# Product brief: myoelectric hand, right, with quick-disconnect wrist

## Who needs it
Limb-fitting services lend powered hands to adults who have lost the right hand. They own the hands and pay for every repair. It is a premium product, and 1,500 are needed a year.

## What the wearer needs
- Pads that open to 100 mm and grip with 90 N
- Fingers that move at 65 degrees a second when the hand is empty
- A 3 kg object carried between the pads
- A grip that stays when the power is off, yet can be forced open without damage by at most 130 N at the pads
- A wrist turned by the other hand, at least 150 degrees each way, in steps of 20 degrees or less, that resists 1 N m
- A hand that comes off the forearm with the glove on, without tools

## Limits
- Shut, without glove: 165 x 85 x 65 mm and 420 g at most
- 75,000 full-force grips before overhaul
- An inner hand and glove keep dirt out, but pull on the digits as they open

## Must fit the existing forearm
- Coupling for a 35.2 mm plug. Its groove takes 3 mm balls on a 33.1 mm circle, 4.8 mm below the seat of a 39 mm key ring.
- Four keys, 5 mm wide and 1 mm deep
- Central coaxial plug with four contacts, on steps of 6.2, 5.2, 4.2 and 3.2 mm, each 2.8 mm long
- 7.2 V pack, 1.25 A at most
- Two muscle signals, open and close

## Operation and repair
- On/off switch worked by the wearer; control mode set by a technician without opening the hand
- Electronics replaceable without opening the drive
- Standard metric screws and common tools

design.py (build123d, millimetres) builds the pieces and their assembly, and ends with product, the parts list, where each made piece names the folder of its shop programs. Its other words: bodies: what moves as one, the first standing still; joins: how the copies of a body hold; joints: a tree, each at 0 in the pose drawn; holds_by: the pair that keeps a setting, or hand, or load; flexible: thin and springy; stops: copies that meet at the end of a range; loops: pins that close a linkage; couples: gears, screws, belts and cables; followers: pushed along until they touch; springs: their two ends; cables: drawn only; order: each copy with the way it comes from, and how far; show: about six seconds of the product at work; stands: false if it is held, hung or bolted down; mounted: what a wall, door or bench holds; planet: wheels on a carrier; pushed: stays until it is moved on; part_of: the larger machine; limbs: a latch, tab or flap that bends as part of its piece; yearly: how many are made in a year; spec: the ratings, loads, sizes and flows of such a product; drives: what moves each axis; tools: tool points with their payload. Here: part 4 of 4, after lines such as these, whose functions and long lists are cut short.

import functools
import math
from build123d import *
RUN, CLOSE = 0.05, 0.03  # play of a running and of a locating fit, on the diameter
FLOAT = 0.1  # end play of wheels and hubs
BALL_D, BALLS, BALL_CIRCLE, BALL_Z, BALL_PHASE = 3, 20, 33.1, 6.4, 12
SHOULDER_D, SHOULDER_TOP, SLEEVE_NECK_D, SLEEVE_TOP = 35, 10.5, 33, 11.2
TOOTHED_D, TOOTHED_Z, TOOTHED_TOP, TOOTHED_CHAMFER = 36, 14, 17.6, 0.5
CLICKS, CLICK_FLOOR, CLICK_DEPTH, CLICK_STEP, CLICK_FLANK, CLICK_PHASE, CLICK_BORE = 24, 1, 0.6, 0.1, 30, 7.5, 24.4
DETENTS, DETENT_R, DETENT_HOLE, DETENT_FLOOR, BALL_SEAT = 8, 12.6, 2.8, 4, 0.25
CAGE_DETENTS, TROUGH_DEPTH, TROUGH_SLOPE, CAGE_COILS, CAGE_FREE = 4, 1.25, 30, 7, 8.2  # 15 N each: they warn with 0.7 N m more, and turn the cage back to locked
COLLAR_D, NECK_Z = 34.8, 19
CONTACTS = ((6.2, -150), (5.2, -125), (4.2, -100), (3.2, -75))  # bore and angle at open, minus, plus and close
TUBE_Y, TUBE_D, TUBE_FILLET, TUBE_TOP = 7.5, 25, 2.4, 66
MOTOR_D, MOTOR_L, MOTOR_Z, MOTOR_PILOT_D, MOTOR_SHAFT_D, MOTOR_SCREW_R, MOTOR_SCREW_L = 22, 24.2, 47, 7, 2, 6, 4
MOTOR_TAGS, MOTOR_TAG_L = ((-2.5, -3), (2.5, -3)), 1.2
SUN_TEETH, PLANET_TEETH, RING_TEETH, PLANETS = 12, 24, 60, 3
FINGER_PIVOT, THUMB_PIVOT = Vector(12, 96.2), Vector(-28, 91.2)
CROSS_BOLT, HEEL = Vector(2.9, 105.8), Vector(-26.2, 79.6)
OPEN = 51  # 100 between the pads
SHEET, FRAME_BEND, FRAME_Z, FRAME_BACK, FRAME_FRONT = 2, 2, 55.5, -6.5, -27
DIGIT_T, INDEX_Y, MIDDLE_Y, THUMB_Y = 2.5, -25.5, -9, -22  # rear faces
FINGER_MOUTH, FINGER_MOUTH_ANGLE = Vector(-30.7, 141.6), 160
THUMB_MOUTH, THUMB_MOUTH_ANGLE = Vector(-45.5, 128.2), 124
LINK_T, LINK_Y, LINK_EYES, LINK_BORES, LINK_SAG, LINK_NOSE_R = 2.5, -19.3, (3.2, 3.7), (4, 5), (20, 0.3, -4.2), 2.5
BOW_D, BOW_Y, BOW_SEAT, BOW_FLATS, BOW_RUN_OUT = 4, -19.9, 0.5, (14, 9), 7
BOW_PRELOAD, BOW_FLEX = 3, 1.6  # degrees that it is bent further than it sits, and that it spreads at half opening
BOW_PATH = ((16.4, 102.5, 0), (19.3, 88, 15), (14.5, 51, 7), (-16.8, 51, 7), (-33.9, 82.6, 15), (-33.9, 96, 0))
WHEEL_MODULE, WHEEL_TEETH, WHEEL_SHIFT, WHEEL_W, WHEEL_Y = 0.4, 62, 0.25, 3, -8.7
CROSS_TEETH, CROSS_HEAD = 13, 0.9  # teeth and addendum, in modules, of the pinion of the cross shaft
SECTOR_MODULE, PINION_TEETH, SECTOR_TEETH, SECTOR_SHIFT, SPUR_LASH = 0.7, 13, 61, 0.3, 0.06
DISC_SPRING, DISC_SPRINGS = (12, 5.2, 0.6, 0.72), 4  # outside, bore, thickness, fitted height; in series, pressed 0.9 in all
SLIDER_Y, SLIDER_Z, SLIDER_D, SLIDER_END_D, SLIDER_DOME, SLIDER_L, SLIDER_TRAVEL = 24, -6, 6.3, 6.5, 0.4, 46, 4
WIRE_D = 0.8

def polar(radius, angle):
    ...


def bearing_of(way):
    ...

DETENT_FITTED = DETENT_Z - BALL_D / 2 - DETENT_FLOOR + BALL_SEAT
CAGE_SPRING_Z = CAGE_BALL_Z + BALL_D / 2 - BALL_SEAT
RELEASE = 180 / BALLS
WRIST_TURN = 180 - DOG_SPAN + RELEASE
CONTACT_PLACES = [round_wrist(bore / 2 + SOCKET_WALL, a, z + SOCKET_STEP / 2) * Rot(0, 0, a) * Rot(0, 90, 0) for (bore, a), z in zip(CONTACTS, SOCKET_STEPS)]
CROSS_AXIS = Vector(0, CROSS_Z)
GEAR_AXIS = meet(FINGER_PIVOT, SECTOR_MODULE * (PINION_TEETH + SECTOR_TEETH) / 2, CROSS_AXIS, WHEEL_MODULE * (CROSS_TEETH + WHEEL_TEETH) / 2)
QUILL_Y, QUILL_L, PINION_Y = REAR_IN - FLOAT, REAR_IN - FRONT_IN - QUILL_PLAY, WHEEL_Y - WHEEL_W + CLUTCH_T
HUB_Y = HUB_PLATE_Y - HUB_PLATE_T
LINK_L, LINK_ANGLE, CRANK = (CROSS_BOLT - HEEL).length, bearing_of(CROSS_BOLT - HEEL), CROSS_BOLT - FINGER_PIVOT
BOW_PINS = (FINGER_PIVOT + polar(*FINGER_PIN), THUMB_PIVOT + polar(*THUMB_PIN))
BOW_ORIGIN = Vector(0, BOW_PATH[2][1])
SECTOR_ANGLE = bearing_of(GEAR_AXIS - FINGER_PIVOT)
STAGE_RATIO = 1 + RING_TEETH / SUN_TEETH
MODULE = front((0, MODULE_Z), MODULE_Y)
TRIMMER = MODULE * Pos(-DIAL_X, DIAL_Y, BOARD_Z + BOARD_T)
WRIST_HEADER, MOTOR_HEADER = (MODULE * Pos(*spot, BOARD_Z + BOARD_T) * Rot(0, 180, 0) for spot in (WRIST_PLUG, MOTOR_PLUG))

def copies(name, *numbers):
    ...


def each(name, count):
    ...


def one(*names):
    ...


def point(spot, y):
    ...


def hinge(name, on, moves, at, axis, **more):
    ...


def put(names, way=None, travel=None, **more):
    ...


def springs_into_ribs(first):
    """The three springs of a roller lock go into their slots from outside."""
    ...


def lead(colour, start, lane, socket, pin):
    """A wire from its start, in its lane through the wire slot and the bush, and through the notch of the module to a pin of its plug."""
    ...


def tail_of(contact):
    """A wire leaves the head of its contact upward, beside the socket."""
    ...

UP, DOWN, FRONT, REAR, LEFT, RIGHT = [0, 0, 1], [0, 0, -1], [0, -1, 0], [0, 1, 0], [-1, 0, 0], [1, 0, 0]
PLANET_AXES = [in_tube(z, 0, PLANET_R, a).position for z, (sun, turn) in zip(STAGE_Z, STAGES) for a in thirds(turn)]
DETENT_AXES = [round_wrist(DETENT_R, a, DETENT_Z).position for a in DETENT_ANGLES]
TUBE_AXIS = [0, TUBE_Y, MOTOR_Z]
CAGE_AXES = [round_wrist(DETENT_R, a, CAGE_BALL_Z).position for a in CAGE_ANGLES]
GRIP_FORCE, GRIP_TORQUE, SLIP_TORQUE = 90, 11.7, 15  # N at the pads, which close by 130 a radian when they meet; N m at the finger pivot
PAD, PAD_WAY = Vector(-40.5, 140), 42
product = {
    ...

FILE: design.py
    "bodies": {
        "coupling": [*one("Coupling sleeve", "Wrist bush", "Notched ring"), *each("Stack screw", 2), *each("Detent spring", DETENTS), *each("Cage spring", CAGE_DETENTS)],
        "cage": [*one("Ball cage", "Locking ring", "Stop pin"), *each("Lock ball", BALLS)],
        **{f"cage detent {k + 1}": copies("Cage ball", k + 1) for k in range(CAGE_DETENTS)},
        **{f"detent {k + 1}": copies("Detent ball", k + 1) for k in range(DETENTS)},
        "hand": [*one("Chassis", "Toothed ring", "Wrist spigot", "Dog ring", "Wrist nut", "Coaxial socket", "Wire bush", "Bearing washer", "Supply header", "Supply plug", "Motor header", "Motor plug",
                      "Motor", "Motor plate", "Gear ring", "Lock ring", "Bearing spacer", "Needle bearing", "Tail bush", "Bevel head", "Bevel cap", "Frame",
                      "Gear axle", "Keeper", "Keeper screw", "Finger axle", "Thumb axle", "Module housing", "Module lid", "Control board", "Slide switch", "Mode trimmer"),
                 *each("Spring contact", 4), *each("Wrist screw", 4), *each("Motor screw", 3), *each("Bearing outer ring", 2), *each("Head screw", 4), *each("Cap screw", 2), *each("Frame screw", 4),
                 *each("Pivot screw", 4), *each("Lid insert", 2), *each("Lid screw", 2), *each("Ear screw", 2)],
        "fingers": [*each("Finger", 2), *each("Finger cap", 2), *one("Pivot bush", "Index bush", "Sector", "Hub plate", "Finger hub", "Finger pin", "Link sleeve", "Link ring", "Cross bolt", "Cross nut")],
        "link": one("Link"),
        "bow": one("Bow"),
        "thumb": one("Thumb", "Thumb cap", "Thumb hub", "Thumb bush", "Thumb pin", "Link pin"),
        "cluster": [*one("Wheel", "Pinion", "Clutch disc", "Clutch washer", "Clutch nut"), *each("Disc spring", DISC_SPRINGS)],
        "cross shaft": ["Cross shaft-1", "Mitre gear-2"],
        "lock shaft": [*one("Lock shaft", "Gear shim", "Mitre gear", "Lock cage", "Shift carrier", "Shift ring", "Shift cage", "Shift plate", "Shift sun", "Slip pin", "Slip spring"), "Carrier-2",
                       *each("Bearing inner ring", 2), *each("Lock roller", 12), *each("Lock spring", 6), *each("Shift planet", 3), *each("Shift pin", 3), *copies("Planet pin", 4, 5, 6)],
        "first carrier": [*one("Carrier", "Sun"), *each("Planet pin", 3)],
        "rotor": one("Motor rotor", "Motor pinion"),
        **{f"planet {k}": copies("Planet", k) for k in range(1, 7)},
        "slider": one("Switch slider", "Switch lever"),
        "selector": one("Trimmer rotor"),
    },
    "joins": [
        *([a, b, "press"] for a, b in (
            one("Wrist bush", "Coupling sleeve"), one("Coaxial socket", "Wrist spigot"), one("Wire bush", "Chassis"), *((contact, "Coaxial socket-1") for contact in each("Spring contact", 4)),
            *((insert, "Module housing-1") for insert in each("Lid insert", 2)), one("Motor plate", "Gear ring"), one("Sun", "Carrier"), ("Shift sun-1", "Carrier-2"), ("Slip pin-1", "Carrier-2"),
            *((f"Planet pin-{k + 1}", f"Carrier-{k // 3 + 1}") for k in range(6)), *((pin, disc) for pin in each("Shift pin", 3) for disc in one("Shift plate", "Shift carrier")),
            one("Stop pin", "Locking ring"), one("Lock ring", "Bevel head"), one("Needle bearing", "Bearing spacer"),
            *((name, "Finger hub-1") for name in (*each("Finger", 2), *one("Sector", "Pivot bush", "Index bush"))), one("Finger axle", "Frame"), one("Thumb axle", "Frame"),
            one("Thumb bush", "Thumb"), one("Thumb bush", "Thumb hub"), one("Thumb pin", "Thumb"))),
        [*one("Link pin", "Thumb"), "stake"],
        [*one("Finger pin", "Bow"), "snap"],
        *([a, b, "glue"] for a, b in (one("Motor pinion", "Motor rotor"), one("Mitre gear", "Lock shaft"), ("Mitre gear-2", "Cross shaft-1"), one("Bearing spacer", "Bevel head"),
                                      one("Tail bush", "Bevel cap"))),  # retaining compound
        *([cap, digit, "overmould"] for cap, digit in (one("Finger cap", "Finger"), ("Finger cap-2", "Finger-2"), one("Thumb cap", "Thumb"))),
        *([part, "Control board-1", "solder"] for part in one("Slide switch", "Mode trimmer", "Supply header", "Motor header")),
    ],
    "joints": [
        hinge("wrist", "coupling", "hand", [0, 0, TOOTHED_Z], UP, range=[-WRIST_TURN, WRIST_TURN], holds_by=one("Detent ball", "Toothed ring")),
        hinge("release", "coupling", "cage", [0, 0, BALL_Z], UP, range=[-RELEASE, RELEASE], holds_by=one("Cage ball", "Locking ring")),
        *({"name": f"cage detent {k}", "type": "slide", "on": "coupling", "moves": f"cage detent {k}", "at": list(at), "axis": UP, "range": [0, TROUGH_DEPTH]} for k, at in enumerate(CAGE_AXES, 1)),
        *({"name": f"detent {k}", "type": "slide", "on": "coupling", "moves": f"detent {k}", "at": list(at), "axis": UP, "range": [-CLICK_DEPTH - FLOAT, 0]} for k, at in enumerate(DETENT_AXES, 1)),
        hinge("grip", "hand", "fingers", point(FINGER_PIVOT, HUB_Y), REAR, range=[0, OPEN]),
        hinge("link", "fingers", "link", point(CROSS_BOLT, LINK_Y), REAR),
        hinge("bow", "fingers", "bow", point(BOW_PINS[0], BOW_Y), REAR),
        hinge("thumb", "hand", "thumb", point(THUMB_PIVOT, THUMB_Y), FRONT),
        hinge("cluster", "hand", "cluster", point(GEAR_AXIS, PINION_Y), REAR),
        hinge("cross shaft", "hand", "cross shaft", point(CROSS_AXIS, FRAME_BACK), REAR),
        *(hinge(name, "hand", name, TUBE_AXIS, UP) for name in ("lock shaft", "first carrier", "rotor")),
        *(hinge(f"planet {k}", "first carrier" if k <= PLANETS else "lock shaft", f"planet {k}", at, UP) for k, at in enumerate(PLANET_AXES, 1)),
        {"name": "switch", "type": "slide", "on": "hand", "moves": "slider", "at": list((MODULE * Pos(0, SLIDER_Y, SLIDER_Z)).position), "axis": RIGHT, "range": [0, SLIDER_TRAVEL],
         "holds_by": one("Switch lever", "Slide switch")},
        hinge("mode", "hand", "selector", TRIMMER.position, FRONT, holds_by=one("Trimmer rotor", "Mode trimmer")),
    ],
    "stops": [{"joint": "grip", "at": 0, "between": one("Finger cap", "Thumb cap")}, {"joint": "grip", "at": OPEN, "between": one("Link", "Finger hub")},
              *({"joint": joint, "at": side * end, "between": one("Stop pin", "Coupling sleeve")} for joint, end in (("release", RELEASE), ("wrist", WRIST_TURN)) for side in (-1, 1)),
              *({"joint": "switch", "at": at, "between": one("Switch slider", "Module lid")} for at in (0, SLIDER_TRAVEL))],
    "loops": [{"between": ["link", "thumb"], "at": point(HEEL, LINK_Y), "axis": REAR}, {"between": ["bow leg", "thumb"], "at": point(BOW_PINS[1], BOW_Y), "axis": REAR}],
    "limbs": [{"name": "bow leg", "of": "Bow-1", "box": [[BOW_PATH[-1][0] - BOW_D, -BOW_D, -BOW_D], [0, BOW_PATH[-1][1], BOW_D]], "at": point(BOW_ORIGIN, BOW_Y), "axis": FRONT, "range": [0, BOW_FLEX]}],
    "couples": [
        {"follows": "cluster", "drive": "grip", "ratio": -SECTOR_TEETH / PINION_TEETH, "between": one("Pinion", "Sector")},
        {"follows": "cross shaft", "drive": "cluster", "ratio": -WHEEL_TEETH / CROSS_TEETH, "between": one("Cross shaft", "Wheel")},
        {"follows": "lock shaft", "drive": "cross shaft", "ratio": -1, "between": each("Mitre gear", 2)},
        {"follows": "first carrier", "drive": "lock shaft", "ratio": STAGE_RATIO, "between": ["Sun-1", "Planet-4"], "planet": True},
        {"follows": "rotor", "drive": "first carrier", "ratio": STAGE_RATIO, "between": one("Motor pinion", "Planet"), "planet": True},
        *({"follows": f"planet {k}", "drive": "first carrier" if k <= PLANETS else "lock shaft", "ratio": -RING_TEETH / PLANET_TEETH, "between": [f"Planet-{k}", "Gear ring-1"], "planet": True} for k in range(1, 7)),
    ],
    "followers": [
        {"joint": "release", "between": one("Locking ring", "Dog ring"), "pushed": True},
        *({"joint": f"detent {k}", "between": [ball_copy, "Toothed ring-1"], "toward": 1} for k, ball_copy in enumerate(each("Detent ball", DETENTS), 1)),
        *({"joint": f"cage detent {k}", "between": [ball_copy, "Locking ring-1"], "toward": -1} for k, ball_copy in enumerate(each("Cage ball", CAGE_DETENTS), 1)),
    ],
    "springs": [
        *({"copy": f"Detent spring-{k}", "from": ["coupling", [at.X, at.Y, DETENT_FLOOR]], "to": [f"detent {k}", [at.X, at.Y, DETENT_FLOOR + DETENT_FITTED]]} for k, at in enumerate(DETENT_AXES, 1)),
        *({"copy": f"Cage spring-{k}", "from": [f"cage detent {k}", [at.X, at.Y, CAGE_SPRING_Z]], "to": ["coupling", [at.X, at.Y, SLEEVE_TOP]]} for k, at in enumerate(CAGE_AXES, 1)),
    ],
    # At 7.2 V. Speed: in high gear, 806 to 1. Rated: in low gear, 3625 to 1, for the moment in which the motor reaches its cut-off current of 1.1 A.
    # Of its 7.7 mNm the slip spring takes 2.4, and 62 % of the rest comes through the train.
    # Peak: where the clutch slips. The brake is the back lock.
    "drives": [{"joint": "grip", "by": one("Motor", "Motor rotor"), "rated": GRIP_TORQUE, "peak": SLIP_TORQUE, "speed": 65, "brake": True}],
    "tools": [{"on": "Finger cap-1", "at": point(PAD, INDEX_Y - DIGIT_T / 2), "payload_kg": 3}],
    # Battery rail: 6 V or 7.2 V, 1.25 A at most, from the protected pack in the forearm: coaxial socket, red and black wires, plug J1, slide switch SW1
    # (the only stop: it cuts the drive), slow fuse F1 (2 A). The controller brakes the motor before it reverses, ramps it up, and cuts it off at 1.1 A.
    # Logic rail: 3.3 V, 1 mA, from regulator U1 to controller U2 and the mode trimmer RV1.
    # Electrode signals, open and close: coaxial socket, green and brown wires, plug J1, RC filters, U2; R9 and R10 pull an open lead down to the level of a resting muscle.
    # Motor: H-bridge Q1 to Q4 (12 A), each gate on its own output of U2, the upper ones through driver U3, so that it can pulse with dead time and brake; shunt R6 senses the stall;
    # plug J2, two wires, which are drawn through the wire slot on a thread as the drive goes down the tube. The back lock needs no power; there is no encoder.
    "cables": [
        *(lead(colour, tail_of(place), lane - 1, WRIST_HEADER, lane) for colour, place, lane in zip(("green", "black", "red", "brown"), CONTACT_PLACES, (-1.5, -0.5, 0.5, 1.5))),
        *(lead(colour, [([x, TUBE_Y + y, MOTOR_Z - MOTOR_L - MOTOR_TAG_L], DOWN), ([(pin + 2) * (WIRE_D + RUN), 0, NECK_Z], FRONT)], pin + 2, MOTOR_HEADER, pin)
          for colour, (x, y), pin in zip(("black", "red"), MOTOR_TAGS, (-0.5, 0.5))),
    ],
    "order": [
        # the coupling is built up from below, in a nest that times the two dogs, with lithium grease on balls, race, troughs and ratchet
        put(one("Locking ring")), put(one("Stop pin"), UP, 5), put(one("Dog ring"), UP, 8), put(one("Ball cage"), UP, 8),
        {"group": "sleeve", "steps": [put(one("Coupling sleeve")), put(one("Wrist bush"), UP, 10)]}, put(["@sleeve"], UP, 8),
        put(each("Lock ball", BALLS), UP, 8), put(each("Cage ball", CAGE_DETENTS), UP, 12), put(each("Cage spring", CAGE_DETENTS), UP, 10),
        put(one("Notched ring"), UP, 8), put(each("Stack screw", 2), UP, 8),
        put(each("Detent spring", DETENTS), UP, 12), put(each("Detent ball", DETENTS), UP, 5),
        {"group": "column", "steps": [
            put(one("Chassis")), put(one("Wrist spigot"), DOWN, 5), put(one("Toothed ring"), DOWN, 20), put(each("Wrist screw", 4), UP, 55),
            {"group": "socket", "steps": [put(one("Coaxial socket")), *(put([f"Spring contact-{k}"], list(polar(1, a)), 5) for k, (_, a) in enumerate(CONTACTS, 1))]}, put(["@socket"], DOWN, 20)]},
        put(["@column"], UP, 20), put(one("Wrist nut"), DOWN, 8),
        # the motor plate is pressed before the motor comes, in a jig that sets the screw holes to the tongue
        {"group": "drive", "steps": [
            put(one("Gear ring")), put(one("Motor plate"), DOWN, 5),
            {"group": "motor", "steps": [put(one("Motor", "Motor rotor")), put(one("Motor pinion"), UP, 5)]}, put(["@motor"], DOWN, 8), put(each("Motor screw", 3), UP, 25),
            {"group": "first carrier", "steps": [put(one("Carrier")), put(one("Sun"), UP, 5), put(each("Planet", 3), DOWN, 5), put(each("Planet pin", 3), DOWN, 6)]}, put(["@first carrier"], UP, 20),
            {"group": "second carrier", "steps": [put(["Carrier-2"]), put(one("Shift sun", "Slip pin"), UP, 5), put(copies("Planet", 4, 5, 6), DOWN, 5), put(copies("Planet pin", 4, 5, 6), DOWN, 6)]},
            put(["@second carrier"], UP, 20),
            # the slip spring is wound in by its tangs to enter the drum, and its torque is tried there; it goes down with a tang on either side of the pin
            {"group": "drum", "steps": [put(one("Shift cage")), put(one("Slip spring"), DOWN, 6)]}, put(["@drum"], UP, 15),
            {"group": "shift ring", "steps": [put(one("Shift ring")), *springs_into_ribs(1)]}, put(["@shift ring"], UP, 10), put(each("Lock roller", 6), UP, 10), put(one("Bearing washer"), UP, 5),
            {"group": "shift carrier", "steps": [
                put(one("Shift plate")), put(each("Shift pin", 3), UP, 5), put(each("Shift planet", 3), UP, 10), put(one("Shift carrier"), UP, 5), put(["Bearing inner ring-2", "Bearing outer ring-2"], UP, 10)]},
            put(["@shift carrier"], UP, 12), put(one("Lock cage"), UP, 5)]},
        put(["@drive"], UP, 50), put(one("Wire bush"), UP, 8),
        {"group": "head", "steps": [
            put(one("Bevel head")),
            # the back lock is built on the bench and pressed in by its ring; in both locks a blade holds each spring back while its rollers go in
            {"group": "back lock", "steps": [
                put(one("Lock shaft")), put(one("Bearing inner ring", "Bearing outer ring"), UP, 10), put(one("Gear shim"), UP, 5), put(one("Mitre gear"), UP, 5),
                *springs_into_ribs(4), put(one("Lock ring"), DOWN, 15), put(copies("Lock roller", *range(7, 13)), DOWN, 15)]},
            put(["@back lock"], DOWN, 25),
            {"group": "cross shaft", "steps": [
                put(one("Cross shaft")), {"group": "needle bearing", "steps": [put(one("Bearing spacer")), put(one("Needle bearing"), FRONT, 8)]}, put(["@needle bearing"], REAR, 20),
                put(["Mitre gear-2"], REAR, 10)]},
            put(["@cross shaft"], FRONT, 18),
            {"group": "cap", "steps": [put(one("Bevel cap")), put(one("Tail bush"), FRONT, 6)]}, put(["@cap"], REAR, 8), put(each("Cap screw", 2), REAR, 12)]},
        # the head is turned as it comes down, until the prongs enter between the rollers, and then on to the tongue
        put(["@head"], UP, 18), put(each("Head screw", 4), UP, 35),
        {"group": "frame", "steps": [
            put(one("Frame")),
            {"group": "housing", "steps": [put(one("Module housing")), put(each("Lid insert", 2), FRONT, 5), put(one("Switch slider"), LEFT, 42)]},
            put(["@housing"], DOWN, 12), put(each("Ear screw", 2), REAR, 12)]},
        put(["@frame"], FRONT, 15), put(each("Frame screw", 4), FRONT, 25),
        # the board goes into the housing on the hand, and is plugged from the front
        {"group": "board", "steps": [put(one("Control board")), put(one("Slide switch", "Switch lever"), REAR, 5), put(one("Mode trimmer", "Trimmer rotor"), FRONT, 5),
                                   put(one("Supply header", "Motor header"), FRONT, 5)]},
        put(["@board"], FRONT, 12), put(one("Supply plug", "Motor plug"), FRONT, 8), put(one("Module lid"), FRONT, 8), put(each("Lid screw", 2), FRONT, 6),
        # the nut is tightened on the bench until the cone slips at its torque
        {"group": "cluster", "steps": [put(one("Wheel")), *(put([copy], FRONT, 18) for copy in (*one("Clutch disc", "Pinion"), *each("Disc spring", DISC_SPRINGS), *one("Clutch washer", "Clutch nut")))]},
        put(["@cluster"], path=[point(polar(1, bearing_of(GEAR_AXIS - CROSS_AXIS)), 0), [-45, 0, 0]]),
        put(one("Keeper"), FRONT, 5), put(one("Gear axle"), FRONT, 24), put(one("Keeper screw"), FRONT, 6),
        {"group": "digits", "steps": [
            put(one("Finger hub")), put(one("Finger pin"), FRONT, 14), put(one("Hub plate"), REAR, 8), put(one("Sector"), REAR, 12),
            {"group": "middle finger", "steps": [put(["Finger-2"]), put(["Finger cap-2"], point(polar(1, FINGER_MOUTH_ANGLE), 0), 12)]},
            put(["@middle finger"], REAR, 6), put(one("Pivot bush"), REAR, 10), put(one("Link sleeve"), FRONT, 22),
            {"group": "thumb", "steps": [
                put(one("Thumb")), put(one("Thumb cap"), point(polar(1, THUMB_MOUTH_ANGLE), 0), 12), put(one("Thumb pin"), FRONT, 8), put(one("Thumb bush"), FRONT, 18), put(one("Thumb hub"), REAR, 10),
                put(one("Link"), point(polar(1, LINK_ANGLE - 90), 0), 10), put(one("Link pin"), REAR, 10)]},
            put(["@thumb"], FRONT, 22), put(one("Link ring"), FRONT, 8),
            {"group": "index finger", "steps": [put(one("Finger")), put(one("Finger cap"), point(polar(1, FINGER_MOUTH_ANGLE), 0), 12)]},
            put(["@index finger"], FRONT, 10), put(one("Index bush"), FRONT, 10), put(one("Cross bolt"), FRONT, 24), put(one("Cross nut"), REAR, 5)]},
        # with all presses made and the bolt tight, one reamer goes through both bushes of the fingers
        put(["@digits"], point(polar(1, SECTOR_ANGLE + 180), 0), 50), put(one("Finger axle", "Thumb axle"), REAR, 26),
        put(each("Pivot screw", 2), FRONT, 8), put(copies("Pivot screw", 3, 4), REAR, 8),
        put(one("Bow"), path=[[0, 0, -25], [0, -20, 0]]),
    ],
    "show": [{"move": {"switch": SLIDER_TRAVEL}, "seconds": 0.5}, {"move": {"grip": OPEN}, "seconds": 1.2}, {"move": {"wrist": 60}, "seconds": 1}, {"move": {"grip": 15}, "seconds": 0.9},
             {"move": {"wrist": 0}, "seconds": 1}, {"move": {"grip": 35}, "seconds": 0.6}, {"move": {"grip": 0}, "seconds": 0.9}],
    "stands": False, "mounted": one("Notched ring"), "part_of": "prosthetic forearm",
    "spec": {"grams": 375, "volts": 7.2, "loads": [
        {"on": cap, "newtons": GRIP_FORCE, "way": point(polar(1, way), 0), "at": point(PAD, INDEX_Y - DIGIT_T / 2)} for cap, way in (("Finger cap-1", PAD_WAY), ("Thumb cap-1", PAD_WAY + 180))]},
}
